We survey power lines, coasts and search areas with crews of two who work from a van.
We need an electric unmanned helicopter that carries our sensors and can stand still over one spot.

1. Volume: 40 a year.
2. Take-off mass: 50 kg at most, with batteries and sensors, to stay within our permit.
3. Payload: up to 15 kg. The usual fit weighs about 5 kg: a laser scanner (2.5 kg, four M6 threads, 150 x 116 mm), a camera turret (0.6 kg, four M6 threads, 70 x 116 mm) that must see ahead and down, and a radar (1.7 kg, four M5 holes, 82 x 150 mm).
4. A satellite terminal, 130 mm across and 56 mm high, with four M4 holes on a 116 mm circle, needs a free view of the whole sky.
5. Hover for 30 minutes with the usual fit and a fifth of the charge left.
6. Batteries: 50 V lithium-ion, for our chargers. One person changes them in the field within ten minutes, without taking off a sensor.
7. It travels in a van bay 3.0 m long, 0.6 m wide and 1.1 m high. The rotor must not need tracking again after a journey.
8. It lands on rough ground at up to 1 m/s, and works from -10 to 40 °C and in light rain.
9. If one motor, motor controller or battery fails, it must still come down under control.
10. A safety pilot must be able to stop the motors whatever the onboard computers do.
11. Cost: 40,000 euros each without sensors, and no more than 15,000 euros for all tooling together.
12. The maker is a small machine shop with sheet-metal and plastics benches. It has no composite lay-up, and two fitters for assembly.

The designer's answer:

**A large rotor that fits a van**

Hover sets the power, so I start there. 50 kg is 490 N. A 2.8 m rotor sweeps 6.16 m², which needs 2.8 kW in theory and about 4.3 kW at a figure of merit of 0.65. At 1,000 rpm that is 41 N m. A 2.2 m rotor would take 27% more. A 3.2 m rotor would push the tail 200 mm further back, on a longer and softer boom. I stay at 2.8 m and take 75 N m as the peak at the mast.

Two coaxial rotors would need no tail rotor. But my blades flap from -3 to +9 degrees, so at the tips the two discs would have to stand about 290 mm apart. With the satellite terminal on top, the aircraft would be 1.23 m high, and the bay has 1.1 m. One main rotor and a tail rotor it is. Each blade swings back by hand on its own root bolt, and the pitch links stay connected, so the tracking should hold.

The terminal has to be above the blades. On the boom they would sweep over it, and on a turning mast it would need slip rings. I run a fixed 10 mm tube up through the hollow mast, with the antenna lead inside it and a dome on top.

**Seven to one between two side plates**

Direct drive would need seven times the torque of a geared motor. That means roughly 19 kg of motors instead of 2.7 kg. I use two 4.5 kW outrunners at 7,000 rpm, each giving 6.1 N m, or about 40 N m at the rotor after losses. Together that is 80 N m, and 100 for a short time. The peak of 75 N m plus the tail's share needs some of that short-time rating.

A single belt stage of 7 to 1 would need a 267 mm pulley, and the frame is only 184 mm wide inside. So each motor drives a pinion shaft by a 25 mm belt (24 to 40 teeth), and 20-tooth pinions drive an 84-tooth ring of module 2. With its oil case the ring is 183 mm across, which just fits.

At the controllers' limit, 118 N m puts 118 / 0.084 / 2 = 700 N on each mesh. The tooth root sees 700 / (20 x 2) x 2.7 = 47 MPa, or about 140 MPa with a factor of 2.9 for shock and uneven contact. That is twice the yield of acetal, which would otherwise run dry and quietly. The ring is nitrided 42CrMo4, the pinions are case-hardened 16MnCr5, and all of them dip in 0.11 l of oil between two milled decks.

A roller clutch in each large pulley lets the rotor run on if its motor stops. It holds 20.5 N m against 14 N m at the limit.

**Head and servos**

A blade pulls about 4.8 kN by my estimate. Two 3 mm doublers of 7075 take it to the bolt: 4,800 / (2 x 3 x 22) = 36 MPa beside the hole. The blades have a phenolic laminate spar and a cedar afterbody, both routed. Laminate all through would put the centre of mass too far back.

I fit a stabiliser bar with paddles. A plain head has fewer pieces, but the bar damps the rotor without the computer, and its mixing levers relieve the servos. A blade's 10 N m (estimated) on a 43 mm arm is 234 N, and at mid travel the lever passes on 150 N of it. Two blades that pull together put 100 N on each of the three servos, and two that pull opposite ways up to 150 N on one. A swash servo gives 4 N m / 22 mm = 182 N at its rating, and twice that at its peak.

**A tail that outlives the motors**

A separate tail motor would save the long belt, but yaw control would then hang on one more motor and controller. I take the drive from the main gear, on the rotor's side of the clutches, so the tail turns as long as the rotor does. A 17-tooth pinion gives 4,940 rpm. At peak torque the tail must push 75 / 1.625 = 46 N. A 15 mm belt makes a quarter turn inside the 45 x 2 mm boom tube, and a sprung idler keeps its slack run tight. A 3 mm pin goes through each of its two drive pulleys and their shafts. A set screw on a flat would have to hold up to 3.7 N m alone, and yaw control would go with it. The pin takes 3.7 N m / 8 mm = 463 N on each side of the tail shaft, or 65 MPa.

Two struts stiffen the boom. I estimate its first modes at 26 to 29 Hz, between the rotor's 16.7 and 33.3 Hz. The tail servo gives 1 N m / 9 mm = 111 N, against an estimated 78 N at full pitch.

**Body, packs and legs**

The frame is two laser-cut 2 mm side plates, a floor, sawn cross beams and the gearbox decks. Dowels locate gearbox and bulkhead, so the fitters need no large jig. A welded frame would need one, and would warp where the gearbox sits.

The tooling limit settles the skin. Injection moulds for shells over 700 mm long would use up the 15,000 euros several times, and lay-up isn't available. The shells are 1.5 mm ASA sheet drawn over simple tools and trimmed on the router, with 4 degrees of draft. Strips, lugs and formers are printed. Round and prismatic metal pieces are turned and milled from bar and plate, which suits 40 a year.

Two 14S packs of 2.5 kWh lie side by side in the floor bay. Each slides in from the front on a tray whose tongue enters a dock, so the plug carries no load. Sensors hang below on two 20 mm rails, and the radar is screwed under the floor. The legs are two bent aluminium bows held by clamps, with no holes drilled in them.

I buy motors, controllers, servos, bearings, belts, packs, computers, radio and fans. Each pack feeds its own fuse, contactor and motor controller, and both feed the 12 V and 8.4 V converter through diodes. The motor controllers' supply leads run outside the side plates. The swash servos' leads are tied down clear of the tail belt, and the pitot hose comes up beside the packs. Four fans draw air in through the floor, and it leaves round the mast.

Assembly begins with floor and legs. The gearbox is built aside and screwed to the right plate, then the left plate closes the frame. Head, dome, avionics, boom, belt, packs, sensors, shells and blades follow. For service the upper deck lifts off its bearings, so the gear ring can be renewed. Before that the take-off pulley's pin is pressed out and the pulley drawn off, and the deck is heated at its three bearing seats, because a weak retaining compound holds the bearings' outer rings in it. The compound must hold at the oil's 90 °C, so the seats have to get well hotter than that. The bearings' rubber seals may not survive it, and these three bearings are renewed too.

**What holds and what doesn't**

- Volume: to be tested. No piece needs a hard mould, but the two fitters' hours aren't known yet.
- Take-off mass: missed. The airframe comes to about 30 kg, and with 21.6 kg of packs and the usual sensors the total is 56.5 kg before cables and paint. Metal frames are the price of having no lay-up. At 50 kg, about 20 kg is left for packs and payload. The packs must shrink to about 15 kg (21.6 - 6.5), with cells that still give the peak current, and the airframe must lose what cables and paint weigh.
- Payload: missed in use. The rails carry 15 kg (74 N x 178 mm / 4 / 464 mm³ = 7 MPa in each, and they yield at 240), but within 50 kg that leaves 5 kg of packs, or some ten minutes of hover. Midway between its hangers the load also sits 179 mm ahead of the mast, but it replaces 16.6 kg of packs that sit 94 mm ahead. That leaves (15 x 179 - 16.6 x 94) / 50 = 22 mm of nose-heaviness, and whether the swashplate trims it out is to be tested in hover. Question for the buyer: do ten minutes at best suffice with 15 kg, on a second, lighter pair of packs? If one of these fails, the other has to give 110 A from about 12 Ah, and cells that can do so must be found first. The turret hangs foremost and tilts from 20 degrees up to 90 down: met. Hole patterns: 150 x 116, 70 x 116 and 82 x 150 mm, and a 116 mm circle for the terminal, met.
- Sky view: not shown for hover, where I reckon the blade tips at 787 + 1,383 x sin 3.4° = 869 mm and the terminal's middle is at 871. At full upward flap they cross the lowest 5 degrees of sky: missed. Question for the buyer: can the terminal spare these for moments? If not, the dome has to rise by some 130 mm.
- Hover: I reckon with 110 A at 50 V for 50 kg, which grows to 6.6 kW at 56.5 kg. Then 5 kWh x 0.8 / 6.6 kW = 36 minutes. With packs cut to reach 50 kg it is about 30, with nothing in hand for cold or aged cells, so the airframe must lose still more. To be flown.
- Batteries: 14 x 3.6 = 50 V, met. Question for the buyer: do the chargers end at 58.8 V? A change takes eight cowl screws and four thumb screws, and no sensor comes off. To be timed.
- Van: met, at 2.60 x 0.51 x 0.94 m with the blades folded, in 3.0 x 0.6 x 1.1 m. Whether the tracking survives a journey is to be tested.
- Landing: 56.5 kg at 1 m/s is 28 J, and I estimate that the bows spring back from 33 J. On rough ground one may touch first, and it has only 17 J: whether it needs a thicker wall is to be worked out, then drop-tested.
- Heat, cold and rain: to be tested. I expect the oil to reach 85 to 90 °C on a 40 °C day. The cowl is open round the mast, so the mast's two radial bearings are sealed and its tower has a drain.
- One failure: one motor gives 40 N m, 50 at its peak, and hover at 56.5 kg takes 49 plus the tail. That is a descent and not continued flight. At 40 N m it sinks at (49 - 40) x 105 / 554 = 1.7 m/s or more, so a touchdown at 1 m/s needs the peak, or a flare on the rotor's stored energy. How long the motor holds its peak is to be worked out. To be tested. A swash servo or the tail belt is still a single point of failure. Question for the buyer: may it fly with single servos, or must they be doubled? The manual has servos and belt renewed after fixed hours, which endurance tests have yet to set. If the belt breaks, the flight computer cuts the motors and lands by autorotation, which is to be tested. A low hover leaves no height for that, so nobody may stand beneath.
- Safety stop: met. A separate receiver's relay breaks the contactors' supply, and the servos stay live.
- Cost: not costed. Before release, parts and hours have to be priced against 40,000 euros, and the shells' tools against 15,000. Flat plates, formed shells, printed plastics and bought drives serve it.
- Maker: met as to lay-up, since nothing is laid up. Who cuts, hardens and chromes the gears and shafts is still to be settled.

The model that follows doesn't have the lighter packs and airframe yet. It can't be released before it weighs 50 kg, its cost is worked out, the hours of servos and belt are set and the landing without a tail belt is proven.

design.py (build123d, millimetres) builds the pieces and their assembly, and ends with product, the parts list, where each made piece names the folder of its shop programs. Its other words: bodies: what moves as one, the first standing still; joins: how the copies of a body hold; joints: a tree, each at 0 in the pose drawn; flexible: thin and springy; stops: copies that meet at the end of a range; loops: pins that close a linkage; couples: gears, screws, belts and cables; springs: their two ends; cables: drawn only; order: each copy with the way it comes from, and how far; show: about six seconds of the product at work; bends: pressed aside as the other moves; yearly: how many are made in a year; spec: the ratings, loads, sizes and flows of such a product; drives: what moves each axis; tools: tool points with their payload; balances: it walks, flies, swims or balances; fills: oil, gas, sand, potting or vacuum in a vessel, not drawn. Part 1 of 6:

FILE: design.py
"""Electric unmanned helicopter: x toward the nose, y to its left, z up, the origin on the ground under the mast."""

import contextlib
import functools
import math
from bisect import bisect

from build123d import *


# ---------------------------------------------------------------- standard parts
PITCH = {3: 0.5, 4: 0.7, 5: 0.8, 6: 1, 8: 1.25, 10: 1}  # ISO metric coarse; M10 x 1 for the oil plugs
CLEAR = {3: 3.4, 4: 4.5, 5: 5.5, 6: 6.6}  # ISO 273 medium
CAP_HEAD = {3: (5.5, 2.5), 4: (7, 3), 5: (8.5, 4), 6: (10, 5), 8: (13, 6)}  # ISO 4762, class 12.9: head, key
BUTTON_HEAD = {4: (7.6, 2.2, 2.5), 5: (9.5, 2.75, 3)}  # ISO 7380: head, height, key
WASHER, LARGE_WASHER = {4: (4.3, 9, 0.8), 8: (8.4, 16, 1.6)}, (4.3, 12, 1)  # ISO 7089; ISO 7093 M4
SHOULDER = {5: (9, 4, 4), 6: (10, 4.5, 5), 8: (13, 5.5, 6), 10: (16, 7, 8)}  # ground shoulder screws, class 12.9: head, its height, thread
THIN_NUT, KEY = (8, 2.5), (3, 20, 1.8)  # ISO 4035 M5: flats, height; DIN 6885 A: width, length, depth in the shaft
LOCK_NUT = {3: (5.5, 2.4, 4), 4: (7, 2.9, 5), 5: (8, 4.7, 6.2), 8: (13, 6.8, 9.2)}  # ISO 10511: flats, hexagon's height, whole height
BEARINGS = {"6005": (25, 47, 12), "6001": (12, 28, 8), "6901": (12, 24, 6), "6800": (10, 19, 5), "6802": (15, 24, 5),
            "6808": (40, 52, 7), "6903": (17, 30, 7), "688": (8, 16, 5), "MR148": (8, 14, 4), "MR95": (5, 9, 3)}  # bore, outside, width
THRUSTS = {"51105": (25, 42, 11), "51101": (12, 26, 9), "F8-16M": (8, 16, 5)}
# Drawn-cup needle bearing HK1012
NEEDLE_BEARING_BORE = 10  # shaft diameter, inside the needles
NEEDLE_BEARING_OD = 14  # outside diameter, once pressed in
NEEDLE_BEARING_L = 12  # width
NEEDLE_BEARING_NEEDLE = 1.5  # needle diameter
NEEDLE_BEARING_N = 18  # needles
NEEDLE_BEARING_WALL = 0.5  # cup wall
# Slotted spring pin, ISO 8752
SPRING_PIN_D = 2  # nominal diameter: that of the drilled hole
SPRING_PIN_L = 10  # length
SPRING_PIN_WALL = 0.4  # wall thickness
SPRING_PIN_CHAMFER = 0.45  # length of the tapered ends
SPRING_PIN_SLOT = 0.24  # slot width, fitted
CIRCLIP_GROOVE = (49.5, 1.85)  # DIN 472, 47 x 1.75: diameter, width
CIRCLIP = (1.75, 4.4, 6.4, 2.5, 7.3)  # thickness, widths of its back and its lugs, plier holes, gap as fitted
LINERS = {4: (5.5, 4), 5: (7, 5), 10: (12, 8)}  # wrapped PTFE bushes by their bore: outside, length
DOG_POINT = (2.5, 1.25)  # ISO 4028 M4, short
CLINCH = {4: (5.4, 7.9), 5: (6.4, 8.7)}  # self-clinching nuts: shank, body
OIL_SEAL, SEALING_CAP, O_RING = (20, 30, 5), (22, 4), (10, 1.5)  # rotary shaft seal, type A: shaft, outside, width; type VK: outside, width; bore, cord
OIL_PLUG, SEALING_RING = (10, 8, 14, 3, 5), (10.2, 14, 1)  # DIN 908: thread, its length, collar, its height, key; DIN 7603: bore, outside, thickness
LEAD_IN, EDGE_BREAK = 0.4, 0.3
BALL_D, BALL_W, BALL_NECK, EYE_D, EYE_W, EYE_REACH, EYE_THREAD = 7.4, 7, 4.4, 10.5, 3, 16, 9  # M3 ball link
BALL_OUT = BALL_W / 2
ROD_SHORT = 2 * (EYE_REACH - EYE_THREAD + 1)  # a rod is so much shorter than its link
BUSH_D, BUSH_L, BUSH_FLANGE, ARM_T, ARM_W, ARM_PLAY = 5, 6, 0.7, 5, 9, 0.15  # pivot bush, and the levers that turn on it
RUNNING, BONDED, REAMED, PRESSED = 0.05, 0.06, 0.03, 0.02  # play of a running fit, a bonded seat and a bolt's reamed hole; interference of a dowel or a mast bearing
TIGHT, SLIP = 0.01, 0.01  # interference of a ground shaft in its bearing (k5), and of a small bearing in its seat; play of a journal that slides in (g5)
END_FLOAT, SQUEEZE = 0.3, 0.5  # of a freewheel on its shaft; of a rubber wall 4 thick
BELT_PITCH, BELT_LAND, BELT_BACK, BELT_TOOTH = 5, 0.57, 1.17, 1.9  # HTD 5M

# ---------------------------------------------------------------- skin
WALL, SEAM_GAP, BOND, LAP, DRAFT = 1.5, 0.4, 0.08, 24, 4
SKIN_PLAY, HEAD_PLAY = 0.15, 0.06  # between a shell and what it lies on; under a screw head, for the spread of the drawn wall
STRIP_WALL, STRIP_INSET = 2.6, WALL + 2 * BOND
SKIRT_Z = 305  # the shells end here, round the floor plate
HULL = [  # x, height of the back, height and half width of the crease, half widths of waist, flank and belly, height of the belly, fullness
    (-1720, 584, 557, 18, 16, 14, 10, 540, 2.0),
    (-1640, 584, 551, 32, 30, 27, 21, 506, 2.0),
    (-1560, 583, 548, 36, 34, 31, 26, 493, 1.9),
    (-1150, 583, 544, 41, 38, 35, 29, 490, 1.7),
    (-900, 584, 540, 48, 43, 39, 31, 487, 1.5),
    (-800, 587, 537, 55, 48, 44, 35, 474, 1.5),
    (-700, 591, 532, 68, 60, 57, 47, 437, 1.5),
    (-600, 598, 525, 87, 78, 80, 66, 390, 1.6),
    (-500, 607, 517, 114, 106, 119, 96, 342, 1.7),
    (-410, 615, 508, 142, 134, 163, 128, 294, 1.8),
    (-320, 623, 497, 161, 148, 175, 136, 281, 1.9),
    (-170, 634, 469, 177, 160, 178, 138, 279, 2.0),
    (0, 634, 438, 185, 168, 174, 132, 279, 2.1),
    (130, 625, 412, 185, 173, 166, 126, 280, 2.1),
    (270, 591, 381, 172, 164, 153, 116, 283, 2.1),
    (420, 538, 364, 142, 136, 126, 96, 283, 2.1),
    (550, 473, 355, 99, 94, 86, 66, 285, 2.1),
    (630, 426, 354, 63, 58, 52, 40, 299, 2.0),
    (680, 393, 357, 36, 32, 27, 19, 323, 2.0),
    (716, 371, 362, 10, 9, 8, 5, 352, 2.0),
]
PYLON = [(-204, 0, 28), (-190, 8, 31), (-176, 30, 36), (-160, 35, 44), (-120, 34, 55), (-40, 34, 63), (40, 36, 63),
         (90, 39, 54), (120, 38, 46), (160, 25, 42), (215, 9, 40), (280, 0, 40)]  # x, rise over the back, half width
STATIONS = [-1720, -1690, -1660, -1630, -1595, -1555, *range(-1500, -960, 70), *range(-950, -560, 40), *range(-560, -259, 30),
            -240, -224, -212, *range(-204, -150, 7), -146, -134, -118, -98, *range(-75, 330, 25), *range(350, 640, 30), 645, 665, 682, 696, 707, 716]
NOSE_X, TAIL_X = HULL[-1][0], -1700
NOSE_SEAM = [(6, 700), (-32, 492), (262, 355), (284, 270)]  # x, z
REAR_SEAM = [(-248, 700), (-462, 412), (-364, 270)]
SEAM_RADIUS = 40
TAIL_NOTCH = [(-1545, 470), (-1608, 558), (-1645, 569), (-1730, 554)]
HATCH_OPENING = [(-690, 640), (-672, 578), (-462, 586), (-430, 640)]  # x, z
HATCH_OUTLINE, HATCH_Z = [(-702, 98), (-490, 98), (-420, 88), (-340, 34)], 558  # x, y; its lower edge
HATCH_WALL, HATCH_SLOT = 1.2, (0, 14, 38)  # round each antenna: from, to, width
MAST_OPENING, NOTCH_RADIUS = [(-60, 700), (-60, 659), (60, 659), (60, 700)], 8.5
NOSE_SCREWS = [(12, 641), (-4, 576), (-12, 497), (250, 372)]  # x, z on the skin
BOOM_SCREWS = [(-352, 578), (-450, 450)]
HATCH_SCREWS = [(-673, 567), (-429, 576)]
SEAM_SCREW_Y, SPINE_SCREWS_X, CLEATS_X = 9, (-270, -158, -132, -104), (-1260, -980, -720, -540)  # screws beside the middle seam: on back and pylon, and under the boom
SPINE_OUTLINE, SPINE_Z = [(-94, 18), (-264, 18), (-278, 56), (-328, 56)], 590  # x, y; its lower edge
CLEAT_SIZE = (14, 30, 5.5)
SKIRT_SCREW, LAMP_AT = (-362, 328), (-66, 470)
LAMP_NOSE, LAMP_SIZE, LAMP_FOOT = 13, (40, 22, 10), 3  # a teardrop: its round ends' distance and diameters
LUGS_X, LUG_LONG, LUG_WIDE, LUG_HIGH, LUG_Y = (SKIRT_SCREW[0], 200), 22, 18, 30, 114
FORMERS = [(-1112, 579), (-1463, 579), (-1552, 510)]  # x, and the height of its screws
FORMER_T, TAPPING_PILOT, NUT_HOLE = 12, 2.3, 6.2

# ---------------------------------------------------------------- frame
FLOOR_Z, FLOOR_T, FRAME_Y, FRAME_T = 306.5, 1.5, 92, 2
FLOOR_OUTLINE = [(-394, 122), (-362, 132), (-300, 140), (-150, 147), (0, 145), (150, 140), (300, 130), (430, 109), (550, 75), (615, 42)]
FAN_SIZE, FAN_HOLES, FANS = (40, 40, 28), 32, [(x, side * 118) for x in (30, 126) for side in (-1, 1)]  # 36 l/s carry 800 W off at 18 K; the air leaves round the mast
FAN_SLOTS, FAN_SLOT_W = [(4.7, 36), (14.1, 24)], 7.4  # the floor is the fans' guard: distance from the axis, length
FRAME_OUTLINE = [(-376, 308), (398, 308), (398, 330), (326, 400), (262, 490), (150, 490), (116, 537), (-376, 537)]  # x, z
CABLE_WINDOW = [(-314, 462), (-136, 462), (-136, 522), (-314, 522)]
FRAME_WINDOWS = [[(-130, 330), (-20, 330), (-130, 450)], [(10, 330), (110, 330), (110, 455), (-100, 455)], CABLE_WINDOW,
                 [(-95, 494), (95, 494), (95, 516), (-95, 516)], [(135, 415), (285, 415), (250, 464), (135, 464)]]
BEAM_W, BEAM_H, BEAM_BOLT_Y, BEAM_SCREW_YS = 14, 10, 58, (21, 66)
BEAM_Z = FLOOR_Z + FLOOR_T
LEGS_X, HANGERS_X, PACK_BEAMS_X = (-326, 312), (90, 268), (-60, 388)
CLAMP_REACH, CLAMP_Y, DOCK_X = 28, BEAM_SCREW_YS[1], -200  # each leg bow is clamped to a beam ahead of it and one behind
CLAMP_BEAMS_X = [x + end * CLAMP_REACH for x in LEGS_X for end in (-1, 1)]
BEAMS_X = (*CLAMP_BEAMS_X, *HANGERS_X, *PACK_BEAMS_X)
UPRIGHTS_X, UPRIGHT_W, UPRIGHT_WALL, UPRIGHT_TOP = (PACK_BEAMS_X[0], HANGERS_X[0]), 20, 1.5, 536  # with the decks they make two stiff portals over the packs' bay
SHELF_BEAMS_X, SHELF_BEAM_Z, SHELF_T, MOUNT_H = (-335, -150), 438, 3, 4
SHELF_X, SHELF_Z = sum(SHELF_BEAMS_X) / 2, SHELF_BEAM_Z + BEAM_H + MOUNT_H - SQUEEZE
COMPUTERS, COMPUTER_SIZE, COMPUTER_HOLES = [(0, -64), (0, 64)], (130, 46, 52), 100  # on the shelf
BOARD_SIZE, BOARD_CORNER, BOARD_HOLES, BOARD_HOLE, BOARD_LIFT = (96, 64, 1.6), 3, (86, 54), 3.2, 6
PACK_SIZE, PACK_X, PACK_Y, PACK_HOLES, TRAY_T = (560, 85, 110), 94, 43.5, (440, 50), 3  # the packs bring the centre of mass under the mast
PACK_Z = BEAM_Z + BEAM_H + TRAY_T
TONGUE_W, TONGUE_TIP, DOCK_H, DOCK_PLAY = 30, (17, 14), 9, 0.3  # the tongue's taper: length, and width at its end; it enters the dock before the plug enters its socket
POWER_BOX, POWER_HOLES = (88, 2 * FRAME_Y, 96), [(-28, 0), (28, 0), (-32, 38)]  # x, z; the upper screws brace the side frames under the bulkhead
POWER_X, POWER_Z, POWER_FRONT = -308, 372, PACK_X - PACK_SIZE[0] / 2 - 2
CONTROLLER_AT, CONTROLLER_HOLES, RADIO_AT, RADIO_HOLES = (230, 368), (110, 40), (-205, 375), (80, 82)  # x, z on the side frames
CONTROLLER_SIZE, RADIO_SIZE = (130, 56, 22), (104, 70, 24)
EAR_T, EAR_W = 3, 10  # radio, converter, cut-off and radar are screwed on from outside, by ears
CUT_OFF_AT, CUT_OFF_SIZE, CUT_OFF_HOLES = (-42, 384), (64, 40, 22), (44, 52)  # y, z on the power box's back
FLOOR_PORTS, FRAME_PORTS, PORT_D = [(-106, -114), (-374, 0)], [(POWER_X, 400), (POWER_X, 346)], 24  # cable ways
PAYLOAD_PORT_D, HOSE_PORT, HOSE_PORT_D = 28, (414, 100), 10  # the pitot's hose comes up outside the packs' way
GLAND_D, GLAND_L, HOLDER_RISE, FRAME_HOLDER, UPRIGHT_HOLDERS_Z = 22, 8, 12, (-205, 432), (350, 455)
FORMER_PORT = (16, 568)  # y, z
PLUGS = {"servo 1": (34, -11), "servo 2": (34, 11), "servo 3": (6, -23), "pickup": (34, 23), "right motor": (20, -23), "left motor": (20, 23), "lamps": (20, 0),
         "tail servo": (-34, -20), "supply": (-36, 0), "computer": (-34, 20)}  # on the servo board

# ---------------------------------------------------------------- landing gear and payload
SKID_D, SKID_WALL, SKID_Y, SKID_ENDS = 25, 1.5, 236, (-448, 428)
SLEEVE_D, SLEEVE_L, CUFF_L = 32, 62, 26
SKID_Z = SLEEVE_D / 2
LEG_W, LEG_T, LEG_WALL, LEG_CORNER, LEG_BEND, LEG_SPLAY = 35, 20, 2.5, 8, 85, 16  # the two undrilled bows spring back from 33 J, a touchdown at 1.1 m/s
PAD_SIZE, PAD_Y, CLAMP_T, CLAMP_WALL, CLAMP_EAR = (18, 10, 2.5), 88, 10, 4, 6  # one pad lies under the side frame and one in the clamp, so that the bow can flex
RAIL_D, RAIL_WALL, RAIL_Y, RAIL_ENDS, RAIL_DROP, YOKE_T, YOKE_BAR, YOKE_RING = 20, 2, 80, (70, 540), 33, 12, 10, 30
RAIL_Z = FLOOR_Z - RAIL_DROP
PAYLOAD_Z = RAIL_Z - RAIL_DROP
SCANNER_YOKES, TURRET_YOKES = (206, 356), (446, 516)
SCANNER_W, SCANNER_SIDE = 140, [(-146, 0), (-146, -98), (-40, -98), (-36, -114), (58, -114), (88, -78), (88, 0)]
RADAR_X, RADAR_W, RADAR_EARS_X, RADAR_EAR_Y = -222, 120, (-282, DOCK_X), 75  # the front ears are screwed to the dock's beam, the rear ones to the floor
RADAR_SIDE = [(-78, 0), (-78, -28), (-120, -40), (-120, -84), (-50, -127), (80, -70), (80, 0)]
ARMING_AT, ARMING_HOLES = (-368, 0), 90
TURRET_D, TURRET_TILT_Z, TURRET_PAN = 70, 199, -45
PITOT_X, PITOT_Z, PITOT_TIP, PITOT_HOLES = 556, 287, 758, 20

# ---------------------------------------------------------------- gearbox
LOWER_Z, UPPER_Z, DECK_T, DECK_REAR = 476, 524, 10, -128
LOWER_FRONT, UPPER_FRONT, DECK_SKIN = 252, 124, 2  # the decks are pocketed from below, down to a skin
DECK_Z = UPPER_Z + DECK_T
LOWER_SCREWS_X, UPPER_SCREWS_X, LOWER_DOWELS_X = (-112, *UPRIGHTS_X, 140, 242), (-112, 20, *UPRIGHTS_X), (20, 196)
LOWER_WINDOWS = [[(123, 8), (164, 8), (164, 74), (123, 74)], [(176, 3), (246, 3), (246, 20), (176, 20)]]
LOWER_POCKETS = [[(-64, 3), (-39, 3), (-25, 31), (-56, 78), (-76, 87), (-94, 87), (-94, 60), (-123, 60), (-123, 21), (-86, 21)], [(-19, 35), (6, 39), (12, 87), (-53, 87)],
                 [(13, 37), (32, 23), (72, 42), (82, 72), (82, 87), (30, 87), (18, 70)], [(40, 2), (96, 2), (96, 22), (73, 33), (37, 16)]]
UPPER_POCKETS = [[(-123, 17), (-64, 69), (-72, 87), (-94, 87), (-94, 60), (-123, 60)]]
UPPER_SECTORS = {(38, 63): [(3, 50), (70, 117), (123, 177), (183, 237), (243, 297), (303, 357)], (68, 84): [(30, 104), (149, 224), (268, 288)]}  # radii: angles
DECK_HOLDERS, SHELF_HOLDERS = [(-114, -50), (-114, 50), (62, -78)], [(84, -28), (84, 28)]  # they keep the swash servos' leads 25 mm from the tail belt
POSTS, POST_D, POST_PIN, POST_SUNK = [(-104, -70), (-104, 70), (106, 0)], 12, 8, 4
MODULE, GEAR_TEETH, PINION_TEETH, TAKE_OFF_TEETH, BACKLASH = 2, 84, 20, 17, 0.1
GEAR_Z, GEAR_W, GEAR_BORE, GEAR_WEB, GEAR_BOLTS, GEAR_BOSS = 488.5, 20, 128, (491, 497.5), 139, 38  # the nitrided ring and the case-hardened pinions dip in the oil
GEAR_ARMS, GEAR_ARM_W, GEAR_ARM_R, GEAR_GROWTH = 6, 16, 76, 0.2  # the hub's arms centre and drive the ring by their flanks, and have room to grow at their ends
RING_RIM, RING_FLANGE, RING_SCALLOP = (153, 152), (495, 503), (53, 44)  # the rim's bore under and over its flange; the flange from and to; its cut-outs between the arms: distance from the mast, diameter
GEAR_CASE_PLAY, GEAR_CASE_WALL, GEAR_CASE_SEAL, GEAR_CASE_FILLET = 2.5, 3, 0.1, 8.5  # the case's wall stands between the decks, in a film of oil-proof polysulphide sealant
OIL_LITRES, BREATHER_AT, DRAIN_AT, DIPSTICK_Z = 0.11, (66, 66), (-74, 0), 487  # synthetic gear oil, ISO VG 100
SEAL_NOSE, PINION_BOSS = (18.5, 2), (37, 4)  # a pinion's lead-in for its seal: diameter, length; under the lower deck: diameter, height
PINION_BEARING, PINION_SHOULDER, PINION_SPAN = 26, 16, (488, 510)  # deg from the nose; diameter; from and to
PINION_CENTRES, TAKE_OFF_X = MODULE * (GEAR_TEETH + PINION_TEETH) / 2, -MODULE * (GEAR_TEETH + TAKE_OFF_TEETH) / 2
MOTOR_PULLEY, CLUTCH_PULLEY, MOTOR_BELT_TEETH, MOTOR_BELT_W, MOTOR_BELT_Z = 24, 40, 75, 25, 455.5
PULLEY_FLANGE, PULLEY_HUB = 1.5, 8
PULLEY_W = MOTOR_BELT_W + 1 + 2 * PULLEY_FLANGE
MOTOR_D, MOTOR_H, MOTOR_SHAFT, MOTOR_BOLTS, MOTOR_SLIDE = 88, 64, 10, 50, 4
RACE_D, CLUTCH_D, CLUTCH_L = 16, 22, 26  # drawn-cup roller clutch HFL1626: 20.5 N m, against 14 at the controller's limit
SHAFT_BEARINGS, BEARINGS_SUNK = ("6903", "6903", "6001"), (OIL_SEAL[2], OIL_SEAL[2], 0)  # under the two pinions and the take-off
BELT_GUARD_Z, BELT_GUARD_T, BELT_GUARD_SIDE, BELT_GUARD_POSTS = 433, 3, [(72, 24), (238, 88)], [(x, side * 82) for x in (128, 228) for side in (-1, 1)]  # a plate between the belts and the packs
MAST_D, MAST_TOP_D, MAST_BORE, MAST_FOOT, MAST_STEP, MAST_TOP = 25, 19.94, 12, 478, 614, 773  # 15 um of hard chrome come on top where swashplate and washout slide
GEAR_SCREW_Z, THRUST_Z = 503, 522
TOWER_D, TOWER_FLANGE, TOWER_FLANGE_T, TOWER_BOLTS, TOWER_TOP = 52, 72, 5, 62, 618
CIRCLIP_Z, TOWER_DRAIN = 612, 3  # a circlip keeps the upper mast bearing in its seat when the tower is warm, and a hole at its gap lets rain out
FOOT_D, FOOT_BOLTS, FOOT_T, FOOT_H = 72, 61, 4, 16
FOOT_GROOVE = (12.4, 2, 12.5)  # diameter, width, height of its middle: with an O-ring here, the dome tube is a standpipe that keeps the oil in under the mast

# ---------------------------------------------------------------- swashplate and servos
SWASH_Z, SWASH_R, SWASH_TOP_R, SWASH_DROP, DRIVER_BALL = 671, 44, 33, 14, 30
SWASH_BALL = (20, 29, 35, 16, 12)  # ISO 12240-1, series E, size 20: bore, ball, outside, widths of ball and ring
SERVO_WAYS, SERVO_Z, SERVO_TRAVEL = (0, 120, 240), 556, 30
SWASH_SERVO = (54, 27, 44, 22)  # length, width, depth, horn
TAIL_SERVO = (40, 20, 38, 9)  # 111 N at its rated torque, against 78 at full pitch
HORN_T, SERVO_NOSE, SERVO_EAR, SERVO_EAR_T = 4, 16, 8, 3  # the ears lie SERVO_NOSE behind the horn's face
MOUNT_T, MOUNT_FEET = 10, 40
GUIDE_WAY, GUIDE_R, GUIDE_T, GUIDE_W, GUIDE_TOP, GUIDE_FOOT, GUIDE_SCREWS, GUIDE_PIN = 60, 47, 11, 12, 681, 13, (47, 62), 7.5

# ---------------------------------------------------------------- rotor head
ROTOR_R, ROTOR_Z, AZIMUTH, CONING = 1400, 787, 28, 1.5
HUB_HALF, HUB_T, HUB_NOSE, HUB_NECK, HUB_FOOT, HUB_STEP, HUB_TOP = 36, 41, 32, 28, 734, 753, 806
HUB_PLATE_T, HUB_PLATE_SCREWS = 1.5, [(-8.5, 10), (8.5, 10), (0, -9.5)]  # x, and height over the flapping pins
DRIVE_PIN_D, DRIVE_PIN_HEAD, DRIVE_PIN_Z = 8, (10, 2), 763.5  # two pins in one line take lift and torque from the mast: hub and mast are each reamed in one pass, and nothing else locates them
FLAP_PIN, SPINDLE_D, SPINDLE_HEAD, DAMPER_D, DAMPER_W = 17, 14, (20, 14.2), 26, 8  # the head's diameter and flats
FLAP_POCKET, FLAP_RANGE = (14.4, 23, 4.2), (-3, 9)  # one window through the hub takes both spindles: width, height, corner; the blades cone up 3.4 deg in hover
DROOP_PAD, DROOP_T = (42.5, 47), 4.5  # from and to: the grip's neck lies on this lip of the hub at the low end of its range, with the tip 105 over the boom
FLAP_PIN_D, FLAP_PIN_L, BLADE_BOLT_D, TAIL_BOLT_D = NEEDLE_BEARING_BORE, 40, 10, 5  # ground shanks, so that no thread takes the blades' pull
GRIP_START, GRIP_WEB, GRIP_LEDGE, GRIP_FORK, BLADE_BOLT, GRIP_END = 40, (46, 70), 76, 99, 133, 145
THRUST_SEAT, THRUST_CAP = (17, 26, 2.5), (8.4, 21, 3)  # steel rings that back the 51101 under its balls: bore, outside, thickness
GRIP_THRUST = GRIP_LEDGE + THRUST_SEAT[2]
GRIP_NECK, GRIP_D, GRIP_FLATS, GRIP_W, GRIP_H, GRIP_GAP = 30, 38, 28, 32, 34, 18
GRIP_ARM_SCREWS, PITCH_ARM_H, ARM_GROOVE = (53.5, 62.5), 9, (47.5, 68.5, 1.5)  # the arm is keyed in a groove of the grip: from, to, depth
GROOVE_PLAY = 0.12  # off the arm's height; its two screws clamp it on the groove's floor
ROOT_T, ROOT_W, ROOT_WASHER, ROOT_BUSH_D, BLADE_FOLD = 14, 36, 28, 14, (-120, 116)
DOUBLER_T, DOUBLER_TAPER, DOUBLER_TIP, DOUBLER_RIVETS, RIVET = 3, (26, 104), 14, (36, 64, 94), (4, 7, 2.4)  # two bonded plates take the blade's 4.8 kN to the bolt: 36 MPa beside it, 0.8 in the glue
BAR_Z, BAR_D, BAR_TEETER, BAR_ENDS, PADDLE_ROOT, BAR_THREAD = 743, 5, 7, (23, 246), 220, 32
BAR_PIN_Y = 26.5  # each half's plain end is bonded and pinned in the seesaw, so that no thread lies where the bar bends most
GIMBAL_IN, GIMBAL_OUT, GIMBAL_H = (35, 28.4), (46, 40), 8
SEESAW_IN, SEESAW_OUT, SEESAW_H, SEESAW_END = (46.3, 45), (56.3, 55), 10, 33
MIXER_T, MIXER_GRIP, MIXER_SWASH, PITCH_SET = 6, 18, 30, 1  # collective runs from -4 to 14 deg at three quarters of the radius
MIXER_HUB, MIXER_TIP, MIXER_SHIM = 13, 7, (BAR_D, 6.3, 0.2)
MIXER_CRANK, MIXER_RANGE, PITCH_RANGE = 20, (-45, 40), (-13, 15)  # the outer ball is cranked down, which keeps the two links' eyes 3.9 mm apart at any collective, cyclic and teeter
PITCH_BALL, MIXER_BALL = (MIXER_GRIP, 0), (MIXER_SWASH, -MIXER_CRANK)  # radius and angle
MIXER_V = SEESAW_END + MIXER_SHIM[2]
LINK_V = MIXER_V + MIXER_T + BALL_OUT
PADDLE_BALL = GIMBAL_OUT[0] / 2 + BUSH_L + BALL_OUT
WASHOUT_Z, WASHOUT_SIZE, WASHOUT_SHORT, WASHOUT_BALL_V, WASHOUT_PIN = 708, (28, 34, 12), 24, 10, 10
WASHOUT_V = WASHOUT_SIZE[1] / 2 + ARM_PLAY + ARM_T / 2
# Aerofoil rows: station, leading edge, trailing edge, thickness, angle, and how far the section has changed from a plain bar to an aerofoil
BLADE = [(26, -18, 18, ROOT_T, 0, 0), (38, -19, 23, 13.8, 1.5, 0.15), (50, -21, 35, 13.6, 3.5, 0.4), (72, -25, 62, 13, 7, 0.8), (100, -27, 73, 12.5, 9, 1),
         (680, -22, 60, 9.6, 5.5, 1), (ROTOR_R - BLADE_BOLT, -17, 45, 7, 2, 1)]
PADDLE = [(0, -16, 52, 9, 0, 1), (8, -23, 52, 10, 0, 1), (20, -26, 52, 10, 0, 1), (104, -26, 52, 10, 0, 1), (120, -20, 52, 8.5, 0, 1)]
TAIL_BLADE = [(13, -12, 12, 8, 0, 0), (23, -13, 21, 6.8, 0, 0.55), (38, -14, 33, 5.6, 0, 1), (163, -14, 33, 5, 0, 1)]
SPAR_EDGE, SCARF_RADIUS = [(110, 90), (185, 14), (ROTOR_R - BLADE_BOLT + 10, 6)], 30  # station, and across the chord
PADDLE_SPAR, TAIL_SPAR = [(-40, 60), (-40, 13), (130, 13)], [(34, 42), (64, 6), (175, 2)]
NOSE_LAND, TAIL_LAND = 1.6, 0.8  # blunt edges of the aerofoils

# ---------------------------------------------------------------- dome
DOME_TUBE_D, DOME_TUBE_WALL, DOME_TUBE_ENDS = 10, 1, (LOWER_Z - FOOT_H, 836)
DOME_TUBE_GROUND = DOME_TUBE_D - 2 * PRESSED  # it slides through its 6800 bearing; its bore passes the 7 mm plug of the antenna's lead
DOME_TUBE_NOSE = (0.4, 1.5)  # polished lead-in for the foot's O-ring: depth, length
STEM_D, STEM_TOP, COLLAR_D, DOME_FLANGE, DOME_FLANGE_T, DOME_BOLTS = 28, 818, 46, 76, 4, 62
DOME_Z, DOME_D, DOME_WALL, DOME_SEAM, DOME_SLOPE, DOME_LIP = 836, 228, 2, 48, 7, 4
COLLAR_H, STEM_SPIGOT = DOME_Z - STEM_TOP, (16, 5)  # the stem is pressed onto the collar's spigot
BOWL = [(0, -12, 97), (3, -8.5, 103), (9, -4.5, 108.5), (18, -1.5, 112), (30, 0, DOME_D / 2)]  # height, centre's x, radius
LID = [(0, 0, DOME_D / 2), (10, 0, 111.5), (22, 4, 104), (33, 12, 88), (42, 20, 65), (48, 27, 38), (50, 30, 16)]  # over the seam
LID_INSETS = [(DOME_WALL, 0), (1.9, 0.7), (1.4, 1.4), (0.9, 1.8), (0.6, 1.9), (0.3, 2), (0, DOME_WALL)]  # the wall's share across and down
LID_RING, LID_LEG, LID_LEGS = (204, 5, 9), 9, 160  # bore of the frame in the lid, from and to over the seam; its legs, and their circle
PLATE_D, PLATE_T, PLATE_SCREWS = 130, 5, 116

# ---------------------------------------------------------------- boom and tail
BOOM_Z, BOOM_D, BOOM_WALL, BOOM_ENDS = 545, 45, 2, (-1594, -374)  # tube inside the fairing
STRUT_FOOT, STRUT_HEAD = (-367, 336), (-820, 522.5)  # x, z; two struts put the boom's first modes at 26 to 29 Hz
STRUT_D, STRUT_WALL, STRUT_FLAT, STRUT_EDGE, STRUT_STRAIGHT, STRUT_BEND, STRUT_DRAIN = 14, 1, 24, 9, 44, 45, 3  # its ends are pressed flat, and set parallel by two slight bends
BOOM_PLAY, CASE_PLAY, RING_T, ROOT_PIN_X, CASE_PIN = 0.3, 0.2, 12, -420, 46  # the bores take a drawn tube as it comes, and a pin locates each piece on it
BULKHEAD_X, BULKHEAD_T, BULKHEAD_SCREWS_Z, BULKHEAD_DOWELS_Z = -372, 12, (452, 490, 526), (471, 508)
ROOT_FLANGE, ROOT_FLANGE_T, ROOT_SLEEVE, ROOT_L, ROOT_BOLTS = 88, 6, 51, 76, 70
TAIL_PULLEY, TAIL_BELT_W, TAIL_BELT_TEETH = 20, 15, 632  # 1.9 kW at full pitch, of about 3 that this belt carries
BRIDGE_X, BRIDGE_Z, BRIDGE_T, BRIDGE_W, BRIDGE_SCREWS = -335, 515, 12, 12, 14  # it carries the belt's rollers, between the side frames
ROLLER_D, ROLLER_Y, ROLLER_HUB, IDLER_X, IDLER_Z = 30, 26, (6, 10), -280, 535  # two rollers lead the belt into the boom; the hubs' bore and outside
TENSIONER_Y, TENSIONER_HUB, TENSIONER_W, SPRING_X = 58, (18, 20), 16, -266  # its pivot's diameter and length
SPRING_D, SPRING_WIRE, SPRING_COILS, SPRING_FREE, SPRING_L = 14, 1.6, 11, 72, 46
TAIL_AXIS, TAIL_HUB_Y, TAIL_BOLT, TAIL_LINK_L, TAIL_TRAVEL, TAIL_TURN = -1625, -76, 49, 26, 28, 4
CASE_D, CASE_WALL, CASE_FRONT, CASE_REAR, CASE_SCREWS, BELT_WINDOW = 53, 22, 59, -52, (40, 52), 19  # along x from the tail shaft
CASE_RIGHT, CASE_LEFT, CHEEK_T, CASE_EAR, CASE_SLIT = -16, 24, 6, (9, 29.5), 3.6
TAIL_SHAFT_D, TAIL_SHAFT_END, TAIL_HUB_FLAT, TAIL_PIN_Y = 9.96, -84, 15, -64  # 15 um of hard chrome come on top, where the slider runs
SLIDER_Y, SPIDER_Y, TAIL_ARM, TAIL_ARM_R = -25, -48, 15, 20.5
TAIL_GRIP, TAIL_GRIP_SIZE, TAIL_GAP = (15.5, 23.5, 26, 36.5, 57), (19, 22), 14.2  # start, web from and to, fork, end; width and height; between the cheeks
TAIL_SPINDLE = (8, 16, 9.5)  # the ISO 7379 screw on which a grip turns, tightened to 6 N m: shoulder, its length, and the thread, which ends short of the shaft
TAIL_LINK_WAIST = (5, 30)  # it clears the grip's edge at the lowest pitch: width, radius of its flanks
TAIL_ROOT, TAIL_BUSH_D, TAIL_FLANGE_D = (24, 8), 8, 16  # the blade's root: width, thickness
CRANK_ARM, CRANK_Z, TAIL_SERVO_X, HANGER_T = 28, 512, -545, 7
PUSH_Y, PUSH_Z = SLIDER_Y + CRANK_ARM, CRANK_Z - ARM_T / 2 - BALL_OUT
PUSH_D, PUSH_WALL, PUSH_GUIDE, PUSH_COLLAR, PUSH_SHANK = 10, 1, 11.2, 4, 14
GUARD_D, GUARD_L, GUARD_ROOT, GUARD_LEAN, GUARD_DEEP = 8, 172, (-42, 4, -12), 37, 16
ANTENNA_D, ANTENNA_PAD, TAIL_ANTENNAS_X, HATCH_ANTENNAS_X = 29, 575, (-1667, -1520), (-643, -488)
ANTENNA_NECK, ANTENNA_LIFT, TAIL_ANTENNA_TOP, HATCH_ANTENNA_TOP = 12, 9.5, 641, 620

ON, UNDER = (Align.CENTER, Align.CENTER, Align.MIN), (Align.CENTER, Align.CENTER, Align.MAX)
X, Y, Z = Vector(1, 0, 0), Vector(0, 1, 0), Vector(0, 0, 1)
SIDES = (-1, 1)  # right, left


# ================================================================ features
def facing(point, way):
    """A place whose z points along way: out of a hole, or toward a screw's head."""
    return Location(Plane(Vector(point), z_dir=Vector(way)))


def aligned(point, x_way, z_way):
    """A place whose x points along x_way, and whose z lies as near to z_way as it can."""
    x = Vector(x_way).normalized()
    return Location(Plane(Vector(point), x_dir=x, z_dir=Vector(z_way) - x * x.dot(Vector(z_way))))


def way_of(place, axis=Z):
    return (place * Pos(axis)).position - place.position


def polar(radius, angle, z=0):
    return Vector(radius * math.cos(math.radians(angle)), radius * math.sin(math.radians(angle)), z)


def circle_of(diameter, count, z, way=Z, start=0):
    return [facing(polar(diameter / 2, start + 360 * k / count, z), way) for k in range(count)]


def grid_of(size, z, way=Z, centre=(0, 0)):
    return [facing((centre[0] + a * size[0] / 2, centre[1] + b * size[1] / 2, z), way) for a in SIDES for b in SIDES]


def holes(places, d, depth):
    with Locations(*places):
        Cylinder(d / 2, depth, align=UNDER, mode=Mode.SUBTRACT)


def tapped(places, d, depth):
    """Blind threads, drilled three pitches deeper."""
    holes(places, d, depth)
    holes(places, d - PITCH[d], depth + 3 * PITCH[d])


def seats(places, d, depth, play=None):
    """Seats for bearings of diameter d, with their lead-in; press fits, unless a play is given."""
    d += play or -(PRESSED if d > 30 else TIGHT)
    holes(places, d, depth)
    with Locations(*places):
        Cone(d / 2, d / 2 + LEAD_IN, LEAD_IN, align=UNDER, mode=Mode.SUBTRACT)


def bosses(places, d, height):
    with Locations(*places):
        Cylinder(d / 2, height, align=ON)


def block(xs, ys, zs, mode=Mode.ADD):
    with Locations((sum(xs) / 2, sum(ys) / 2, sum(zs) / 2)):
        Box(abs(xs[1] - xs[0]), abs(ys[1] - ys[0]), abs(zs[1] - zs[0]), mode=mode)


def hexagon(flats, z, height, mode=Mode.ADD):
    prism(Plane.XY.offset(z), outline([tuple(polar(flats / math.sqrt(3), 60 * k + 30))[:2] for k in range(6)]), height, mode)


def lever(start, end, width):
    """A flat bar with round ends, along x."""
    with BuildSketch() as sketch:
        with Locations(((start + end) / 2, 0)):
            SlotCenterToCenter(end - start, width)
    return sketch.sketch


def pear(reach, large, small):
    """A flat lever along x that tapers from a large round end at the origin to a small one."""
    return Face(Wire(wrapped([((0, 0), large / 2), ((reach, 0), small / 2)])))


def wrapped(circles):
    """Arcs and tangents that run anticlockwise round circles (centre, radius); one with a negative radius is passed on its other side."""
    rows, edges = [(Vector(centre), r) for centre, r in circles], []
    outs = [math.degrees(math.atan2((b - a).Y, (b - a).X) - math.acos((r - s) / (b - a).length)) for (a, r), (b, s) in zip(rows, rows[1:] + rows[:1])]
    for (a, r), (b, s), came, goes in zip(rows, rows[1:] + rows[:1], outs[-1:] + outs, outs):
        turn = (goes - came) % 360 - 360 * (r < 0)
        edges += [Edge.make_three_point_arc(*[a + polar(r, came + share * turn) for share in (0, 0.5, 1)]), Edge.make_line(a + polar(r, goes), b + polar(s, goes))]
    return edges


def outline(points, radius=0):
    """A polygon with rounded corners; a third number at a point is that corner's own radius."""
    turn = sum(a[0] * b[1] - b[0] * a[1] for a, b in zip(points, points[1:] + points[:1]))
    with BuildSketch() as sketch:
        Polygon(*[p[:2] for p in (points if turn > 0 else points[::-1])], align=None)
        for p in points:
            if r := p[2] if len(p) > 2 else radius:
                fillet(sketch.vertices().sort_by_distance((p[0], p[1], 0))[0], r)
    return sketch.sketch


def prism(plane, sketch, length, mode=Mode.ADD):
    extrude(plane * sketch, length, mode=mode)


def mirrored(half):
    """An outline from its half on +y."""
    return half + [(p[0], -p[1], *p[2:]) for p in half[::-1] if p[1]]


def profile(start, outside, inside=(), edge=LEAD_IN):
    """Radius and z round a turned piece, from its first face. outside, inside: steps (diameter, up to), or (diameter, up to, diameter there) for a cone."""
    runs = []
    for steps in (outside, inside or [(0, outside[-1][1])]):
        z, run = start, []
        for d, to, *end in steps:
            run += [(d / 2, z), ((end[0] if end else d) / 2, to)]
            z = to
        runs.append([p for k, p in enumerate(run) if k == 0 or p != run[k - 1]])
    ring, points = [Vector(p) for p in runs[0] + runs[1][::-1]], []
    for before, p, after in zip(ring[-1:] + ring, ring, ring[1:] + ring[:1]):
        a, b = p - before, after - p
        open_edge = (p.X, p.Y) in runs[0] or p.X >= 3 and p.Y in (start, outside[-1][1])
        square = open_edge and a.normalized().cross(b.normalized()).Z > 0.99 and min(a.length, b.length) > 2.4 * edge > 0
        points += [p - a.normalized() * edge, p + b.normalized() * edge] if square else [p]
    return [(p.X, p.Y - start) for p in points]


def lifted(start, *steps):
    """A profile that keeps its heights."""
    return [(r, z + start) for r, z in profile(start, *steps)]


def turned(points, plane=Plane.XZ, axis=Axis.Z):
    revolve(plane * outline(points), axis)


def turned_piece(points):
    with BuildPart() as piece:
        turned(points)
    return piece.part


def tube(d, wall, length):
    with BuildPart() as piece:
        Cylinder(d / 2, length, align=ON)
        if wall:
            Cylinder(d / 2 - wall, length, align=ON, mode=Mode.SUBTRACT)
    return piece.part


def gear_outline(teeth):
    """Involute spur teeth of 20 deg, one on +x."""
    pitch = MODULE * teeth / 2
    base, tip, root = pitch * math.cos(math.radians(20)), pitch + MODULE, pitch - 1.25 * MODULE
    involute = lambda r: math.tan(a := math.acos(min(base / r, 1))) - a
    half = lambda r: math.degrees((math.pi * MODULE / 2 - BACKLASH) / (2 * pitch) + involute(pitch) - involute(r))
    low, edges = max(base, root), []
    for k in range(teeth):
        at = lambda r, side, step=0: polar(r, 360 * (k + step) / teeth + side * half(r))
        radii = (low, (low + tip) / 2, tip)
        edges += [Edge.make_three_point_arc(*[at(r, side) for r in radii]) for side in SIDES]
        edges += [Edge.make_line(at(tip, -1), at(tip, 1)), Edge.make_line(at(root, 1), at(root, -1, 1))]
        edges += [Edge.make_line(at(root, side), at(low, side)) for side in SIDES if low > root]
    return Face(Wire(edges))


def between(rows, x):
    """The row at x, on curves that pass through the given rows and never overshoot them."""
    x = min(max(x, rows[0][0]), rows[-1][0])
    k = min(bisect([r[0] for r in rows], x), len(rows) - 1) - 1
    rate = lambda i: [(b - a) / (rows[i + 1][0] - rows[i][0]) for a, b in zip(rows[i], rows[i + 1])]
    slope = lambda i: [2 * p * q / (p + q) if p * q > 0 else 0 for p, q in zip(rate(max(i - 1, 0)), rate(min(i, len(rows) - 2)))]
    h = rows[k + 1][0] - rows[k][0]
    t = (x - rows[k][0]) / h
    return [(1 + 2 * t) * (1 - t) ** 2 * a + t * (1 - t) ** 2 * h * p + t * t * (3 - 2 * t) * b + t * t * (t - 1) * h * q
            for a, b, p, q in zip(rows[k], rows[k + 1], slope(k), slope(k + 1))][1:]


def settle(error, low, high):
    """Where error changes its sign between low and high."""
    for _ in range(40):
        middle = (low + high) / 2
        low, high = (middle, high) if error(middle) * error(low) > 0 else (low, middle)
    return middle

# ================================================================ skin
def hull_points(x):
    """Control points (y, z) of the left half's section: over pylon and back to the crease, then by waist and flank to the belly."""
    back, crease, wide, waist, flank, bilge, belly, full = between(HULL, x)
    rise, pylon = between(PYLON, x)
    pylon, lean, high, low = min(pylon, 0.34 * wide), math.tan(math.radians(DRAFT)), back - crease, crease - belly
    roof = lambda y: crease + (high - lean * y) * (1 - (y / wide) ** full) ** 0.8
    cap = lambda y, share: (y, roof(y) + share * (rise + (back - lean * y - roof(y)) * min(1, rise / 30)))
    foot = 1.2 * pylon
    upper = [cap(0, 1), cap(0.5 * pylon, 1), cap(0.85 * pylon, 1), cap(1.02 * pylon, 0.95), cap(1.08 * pylon, 0.4)]
    upper += [cap(foot + (wide - foot) * share, 0) for share in (0, 0.18, 0.45, 0.72, 0.9)]
    corner, under = Vector(wide, crease), (waist, crease - 0.28 * low)
    beside = lambda p: tuple(corner + (Vector(p) - corner) * min(0.5, 9 / (Vector(p) - corner).length))[:2]
    lower = [under, (flank, crease - 0.55 * low), ((2 * flank + bilge) / 3, crease - 0.8 * low)]
    return upper + [beside(upper[-1]), (wide, crease), beside(under)] + lower + [(bilge * s, belly + lean * bilge * s) for s in (1, 0.75, 0.35, 0)]


def hull_curve(x, inset, count=None, side=1):
    """The section at x of a surface that lies inset under the skin; count keeps only so many control points from the top."""
    here, ahead, behind, points = hull_points(x), hull_points(x + 2), hull_points(x - 2), []
    step = min(x + 2, HULL[-1][0]) - max(x - 2, HULL[0][0])
    for k, (y, z) in enumerate(here):
        near = [Vector(p) for p in here[max(k - 1, 0):k + 2]]
        legs = [(b - a).normalized() for a, b in zip(near, near[1:])]
        along = (legs[0] + legs[-1]).normalized()
        out = Vector(-along.Y, along.X)
        move = inset * math.hypot(1, out.dot(Vector(ahead[k]) - Vector(behind[k])) / step) / along.dot(legs[0]) ** 0.5
        points.append((x, side * (y - out.X * move) if y else 0, z - out.Y * move))
    points = points[:count]
    spans = len(points) - 3
    return Edge.make_bspline(points, [0] * 3 + list(range(spans + 1)) + [spans] * 3, 3)


def stations(x0, x1):
    return STATIONS[max(bisect(STATIONS, x0) - 3, 0):bisect(STATIONS, x1) + 2]


def closed(*edges):
    """A wire from curves that run the same way, with straight lines across their ends."""
    first, last = edges[0], edges[-1]
    if len(edges) == 1:
        return Wire([first, Edge.make_line(first @ 1, first @ 0)])
    return Wire([first, Edge.make_line(first @ 1, last @ 1), last, Edge.make_line(last @ 0, first @ 0)])


@functools.cache
def skin(x0, x1, inset=0, wall=WALL):
    """A left half shell of one wall, from a little behind x0 to a little ahead of x1."""
    return Solid.make_loft([closed(hull_curve(x, inset), hull_curve(x, inset + wall)) for x in stations(x0, x1)])


def core(xs, inset):
    """What lies inside the left half, inset under the skin."""
    return Solid.make_loft([closed(hull_curve(x, inset)) for x in xs])


NOSE_SPAN, CENTRE_SPAN, BOOM_SPAN = (-60, NOSE_X), (-490, 310), (TAIL_X, -240)


@functools.cache
def seat_on(start, ray, inset, side, reach):
    """The place square to the skin, where a ray meets it, at which a flat head of radius reach bears on the surface inset under it; from inside, if reach is negative."""
    x = start[0]
    outer, bearing = [Shell.make_loft([Wire([hull_curve(s, depth)]) for s in stations(x - 40, x + 40)]).faces()[0] for depth in (0, inset)]
    hit = lambda face, point, way: min((p for p, _ in face.find_intersection_points(Axis(point, way))), key=lambda p: (p - Vector(point)).length)
    point = hit(outer, start, ray)
    way = outer.normal_at(point)
    way *= -math.copysign(1, way.dot(Vector(ray)))
    rim = [(facing(point, way) * Pos(polar(r, a))).position for r in (reach, 0.6 * reach) for a in range(0, 360, 45)]
    point += way * (max if reach > 0 else min)((hit(bearing, p, way) - point).dot(way) for p in rim)
    return facing((point.X, side * point.Y, point.Z), (way.X, side * way.Y, way.Z))


def on_skin(x, z, inset=0, side=1, reach=3.8):
    return seat_on((x, 250, z), (0, -1, 0), inset, side, reach)


def on_seam(x, up, inset=0, side=1, reach=3.8):
    """Beside the middle seam: on the back if up is 1, on the keel if it is -1."""
    return seat_on((x, SEAM_SCREW_Y, (1 + up) * 400), (0, 0, -up), inset, side, reach)


def beyond(seam, x, grow):
    """In side view, all that lies on the side of a seam toward x, grown across it."""
    with BuildSketch() as sketch:
        add(outline([seam[0], *[(*p, SEAM_RADIUS) for p in seam[1:-1]], seam[-1], (x, seam[-1][1]), (x, seam[0][1])]))
        offset(amount=grow)
    return sketch.sketch


def side_view(keep, *cuts):
    """What a shell keeps, seen from the side."""
    with BuildSketch() as view:
        add(keep)
        for cut in (outline([(-900, 200), (900, 200), (900, SKIRT_Z), (-900, SKIRT_Z)]), *cuts):
            add(cut, mode=Mode.SUBTRACT)
    return view.sketch


def nose_view():
    return side_view(beyond(NOSE_SEAM, 800, -SEAM_GAP / 2), outline(MAST_OPENING, NOTCH_RADIUS))


def centre_view():
    whole = outline([(CENTRE_SPAN[0], 280), (CENTRE_SPAN[1], 280), (CENTRE_SPAN[1], 690), (CENTRE_SPAN[0], 690)])
    return side_view(whole, beyond(NOSE_SEAM, 800, SEAM_GAP / 2), beyond(REAR_SEAM, -800, SEAM_GAP / 2), outline(MAST_OPENING, NOTCH_RADIUS))


def boom_view():
    notch = outline([TAIL_NOTCH[0], *[(*p, 12) for p in TAIL_NOTCH[1:-1]], TAIL_NOTCH[-1], (TAIL_NOTCH[-1][0], TAIL_NOTCH[0][1])])
    necks = [Pos(x, ANTENNA_PAD + ANTENNA_LIFT) * Rot(0, 0, 90) * lever(0, 20, 2 * NOTCH_RADIUS) for x in TAIL_ANTENNAS_X]
    return side_view(beyond(REAR_SEAM, TAIL_X - SEAM_GAP / 2, -SEAM_GAP / 2), notch, outline(HATCH_OPENING, 12), *necks)


def strip_view(seam, x, heights):
    above, below = [outline([(-900, z), (900, z), (900, z + reach), (-900, z + reach)]) for z, reach in ((heights[1], 400), (heights[0], -400))]
    return side_view(beyond(seam, x, LAP), beyond(seam, x, -LAP), above, below, outline([(0.8 * x, 0), (1.2 * x, 0), (1.2 * x, 900), (0.8 * x, 900)]))


STRIPS = {"nose strip": (NOSE_SEAM, 800, (475, 650), NOSE_SCREWS[:3]), "chin strip": (NOSE_SEAM, 800, (345, 415), NOSE_SCREWS[3:]),
          "rear strip": (REAR_SEAM, -800, (425, 595), BOOM_SCREWS)}  # seam, the side of the next shell, heights, screws
STRIP_ENDS = {"nose strip": [Plane((45, 0, 0), z_dir=X)], "chin strip": [Plane((92, 0, 0), z_dir=-X)],
              "rear strip": [Plane((-302, 75, 595), z_dir=way) for way in (X, Z - Y)]}  # an end that would run out to a feather edge is cut off square here


def half_shell(bodies, view, drilled, seam=None):
    """drilled: {diameter: spots on the skin}; seam: {diameter: spots beside the middle seam}."""
    with BuildPart() as shell:
        add(bodies)
        prism(Plane.XZ.offset(-250), view, 250 - BOND, Mode.INTERSECT)
        for place, sizes in ((on_skin, drilled), (on_seam, seam or {})):
            for d, spots in sizes.items():
                holes([place(*spot) * Pos(0, 0, 5) for spot in spots], d, 12)
    return shell.part


def make_nose_shell():
    tip = Solid.extrude(Face(closed(hull_curve(NOSE_X, WALL / 2))), (-WALL, 0, 0))
    return half_shell([skin(*NOSE_SPAN), tip], nose_view(), {CLEAR[4]: NOSE_SCREWS})


def make_centre_shell():
    return half_shell(skin(*CENTRE_SPAN), centre_view(), {CLEAR[3]: [SKIRT_SCREW], 8.2: [LAMP_AT]}, {CLEAR[4]: [(x, 1) for x in SPINE_SCREWS_X]})


def make_boom_shell():
    return half_shell(skin(*BOOM_SPAN), boom_view(), {CLEAR[4]: BOOM_SCREWS, NUT_HOLE: HATCH_SCREWS, CLEAR[3]: FORMERS}, {CLEAR[3]: [(x, -1) for x in CLEATS_X]})


def make_seam_strip(name):  # bonded into the centre shell, it carries the next shell's screws
    *seam, screws = STRIPS[name]
    blank = half_shell(skin(*CENTRE_SPAN, STRIP_INSET, STRIP_WALL), strip_view(*seam), {NUT_HOLE: screws})
    with BuildPart() as strip:
        add(blank)
        for end in STRIP_ENDS[name]:
            split(bisect_by=end, keep=Keep.BOTTOM)
    return strip.part


def right(make, *sizes):
    """The right-hand piece of a pair."""
    left = make(*sizes)
    with BuildPart() as piece:
        add(left)
        mirror(about=Plane.XZ, mode=Mode.REPLACE)
    return piece.part


def hatch_section(x, solid=False):
    """The hatch's wall at x, or the form under it."""
    inner = [hull_curve(x, -SKIN_PLAY, 14, side) for side in SIDES]
    outer = [] if solid else [hull_curve(x, -SKIN_PLAY - HATCH_WALL, 14, side) for side in SIDES]
    ends = [Edge.make_line(inner[0] @ 1, inner[1] @ 1)] if solid else [Edge.make_line(a @ 1, b @ 1) for a, b in zip(inner, outer)]
    return Wire([inner[0], ends[0], *outer, *ends[1:], inner[1]])


def hatch_view():
    plan, slot = outline(mirrored(HATCH_OUTLINE), 20), lever(*HATCH_SLOT)
    with BuildSketch() as view:
        add(plan)
        with Locations(*[(x, 0) for x in HATCH_ANTENNAS_X]):
            add(slot, mode=Mode.SUBTRACT)
    return view.sketch


def make_hatch():
    plan = hatch_view()
    with BuildPart() as hatch:
        add(Solid.make_loft([hatch_section(x) for x in stations(HATCH_OUTLINE[0][0], HATCH_OUTLINE[-1][0])]))
        prism(Plane.XY.offset(HATCH_Z), plan, 100, Mode.INTERSECT)
        holes([on_skin(*spot, side=side) * Pos(0, 0, 5) for spot in HATCH_SCREWS for side in SIDES], CLEAR[4], 12)
    return hatch.part


def make_spine_strip():  # bonded into the left centre shell, it ties the halves together and laps the seams over the avionics
    plan = outline(mirrored(SPINE_OUTLINE), 8)
    with BuildPart() as strip:
        add(skin(*CENTRE_SPAN, STRIP_INSET, STRIP_WALL))
        prism(Plane.XY.offset(SPINE_Z), plan, 100, Mode.INTERSECT)
        holes([on_seam(x, 1) * Pos(0, 0, 5) for x in SPINE_SCREWS_X], NUT_HOLE, 12)
        mirror(about=Plane.XZ)
    return strip.part


def make_cleat():  # bonded into the left boom shell, it ties the halves together along the keel
    length, width, height = CLEAT_SIZE
    rise = lambda y: (y - SEAM_SCREW_Y) * math.tan(math.radians(DRAFT))
    section = outline([(0, rise(0)), (width / 2, rise(width / 2)), (width / 2, height, 2), (-width / 2, height, 2), (-width / 2, rise(width / 2))])
    with BuildPart() as cleat:
        prism(Plane.YZ.offset(-length / 2), section, length)
        holes([Pos(0, side * SEAM_SCREW_Y, 0) * Rot(180 + side * DRAFT, 0, 0) * Pos(0, 0, 1) for side in SIDES], TAPPING_PILOT, 2 * height)
    return cleat.part


def make_lug(x):  # bonded into the centre shell and screwed to the floor
    room = core(stations(x - LUG_LONG, x + LUG_LONG), WALL + BOND)
    with BuildPart() as lug:
        block((x - LUG_LONG / 2, x + LUG_LONG / 2), (LUG_Y - LUG_WIDE / 2, 200), (BEAM_Z, BEAM_Z + LUG_HIGH))
        add(room, mode=Mode.INTERSECT)
        holes([facing((x, LUG_Y, BEAM_Z), -Z)], TAPPING_PILOT, 13)
        if x == SKIRT_SCREW[0]:
            holes([on_skin(*SKIRT_SCREW)], TAPPING_PILOT, 13)
    return lug.part


def make_former(x, z):  # centres the fairing on the boom tube and guides the push rod
    halves = [[hull_curve(s, WALL + SKIN_PLAY, side=side) for side in SIDES] for s in (x - FORMER_T / 2, x + FORMER_T / 2)]
    with BuildPart() as former:
        add(Solid.make_loft([Wire(pair) for pair in halves], ruled=True))
        holes([facing((x + FORMER_T, 0, BOOM_Z), X)], BOOM_D + BOOM_PLAY, 2 * FORMER_T)
        holes([facing((x + FORMER_T, PUSH_Y, PUSH_Z), X)], PUSH_GUIDE, 2 * FORMER_T)
        holes([facing((x, BOOM_D, BOOM_Z), Y)], 3.3, BOOM_D)
        holes([facing((x + FORMER_T, side * FORMER_PORT[0], FORMER_PORT[1]), X) for side in SIDES], 6, 2 * FORMER_T)
        holes([on_skin(x, z, side=side) for side in SIDES], TAPPING_PILOT, 11.5)
    return former.part


# ================================================================ standard parts
def make_cap_screw(d, length):  # ISO 4762
    head, key = CAP_HEAD[d]
    with BuildPart() as screw:
        Cylinder(head / 2, d, align=ON)
        Cylinder(d / 2, length, align=UNDER)
        hexagon(key, d / 2, d, Mode.SUBTRACT)
    return screw.part


def make_button_screw(d, length):  # ISO 7380
    head, height, key = BUTTON_HEAD[d]
    with BuildPart() as screw:
        turned([(0, -length), (d / 2, -length), (d / 2, 0), (head / 2, 0), (head / 2, 0.25 * height), (0.42 * head, 0.8 * height, head / 4), (0.2 * head, height), (0, height)])
        hexagon(key, 0.4 * height, height, Mode.SUBTRACT)
    return screw.part


def make_sunk_screw(d, length):  # ISO 10642
    with BuildPart() as screw:
        turned([(0, -length), (d / 2, -length), (d / 2, -0.62 * d), (1.12 * d, 0), (0, 0)])
        hexagon(BUTTON_HEAD[d][2], -0.4 * d, d, Mode.SUBTRACT)
    return screw.part


def make_tapping_screw(length):  # ISO 7049, 2.9
    with BuildPart() as screw:
        turned([(0, -length), (0.3, -length), (1.45, 2.3 - length), (1.45, 0), (2.75, 0), (2.75, 2.4, 1.1), (0, 2.4)])
        for size in ((2.8, 0.7), (0.7, 2.8)):
            with Locations((0, 0, 2.4)):
                Box(*size, 2.4, mode=Mode.SUBTRACT)
    return screw.part


def make_set_screw(d, length):  # ISO 4026
    with BuildPart() as screw:
        turned([(0, -length), (0.3 * d, -length), (d / 2, 0.2 * d - length), (d / 2, 0), (0, 0)])
        hexagon(d / 2, -d / 2, d, Mode.SUBTRACT)
    return screw.part


def make_dog_screw(length):  # ISO 4028, M4
    d, dog = DOG_POINT
    with BuildPart() as screw:
        turned([(0, -length), (d / 2, -length), (d / 2, dog - length), (2, dog + 0.3 - length), (2, 0), (0, 0)])
        hexagon(2, -2, 4, Mode.SUBTRACT)
    return screw.part


def make_thumb_screw():  # DIN 464, M5 x 12
    return turned_piece([(0, -12), (2.5, -12), (2.5, 0), (5, 0), (5, 7.5), (10, 7.5), (10, 11.5), (0, 11.5)])


def make_shoulder_screw(d, length, thread):
    head, height, size = SHOULDER[d]
    with BuildPart() as screw:
        Cylinder(head / 2, height, align=ON)
        Cylinder(d / 2, length, align=UNDER)
        Cylinder(size / 2, length + thread, align=UNDER)
        hexagon(d / 2, 0.4 * height, height, Mode.SUBTRACT)
    return screw.part


def make_rivet(grip):  # solid, as set
    d, head, height = RIVET
    with BuildPart() as rivet:
        Cylinder(d / 2, grip, align=UNDER)
        for end in (Plane.XZ, Plane.XZ.shift_origin((0, 0, -grip)).rotated((180, 0, 0))):
            with BuildSketch(end):
                with BuildLine():
                    RadiusArc((0, height), (head / 2, 0), (head ** 2 / 4 + height ** 2) / (2 * height))
                    Polyline((head / 2, 0), (0, 0), (0, height))
                make_face()
            revolve(axis=Axis.Z)
    return rivet.part


def make_thin_nut():
    flats, height = THIN_NUT
    with BuildPart() as nut:
        hexagon(flats, 0, height)
        holes([Pos(0, 0, height)], BAR_D, height)
    return nut.part


def make_key():
    width, length, _ = KEY
    with BuildPart() as key:
        prism(Plane.XY, lever((width - length) / 2, (length - width) / 2, width), width)
    return key.part


def make_cable_holder():
    """The cables run along x, through its tie."""
    with BuildPart() as holder:
        Box(19, 19, 4, align=ON)
        with Locations((0, 0, HOLDER_RISE)):
            Cylinder(HOLDER_RISE - 3, 4, rotation=(0, 90, 0))
            Cylinder(HOLDER_RISE - 4.5, 4, rotation=(0, 90, 0), mode=Mode.SUBTRACT)
    return holder.part
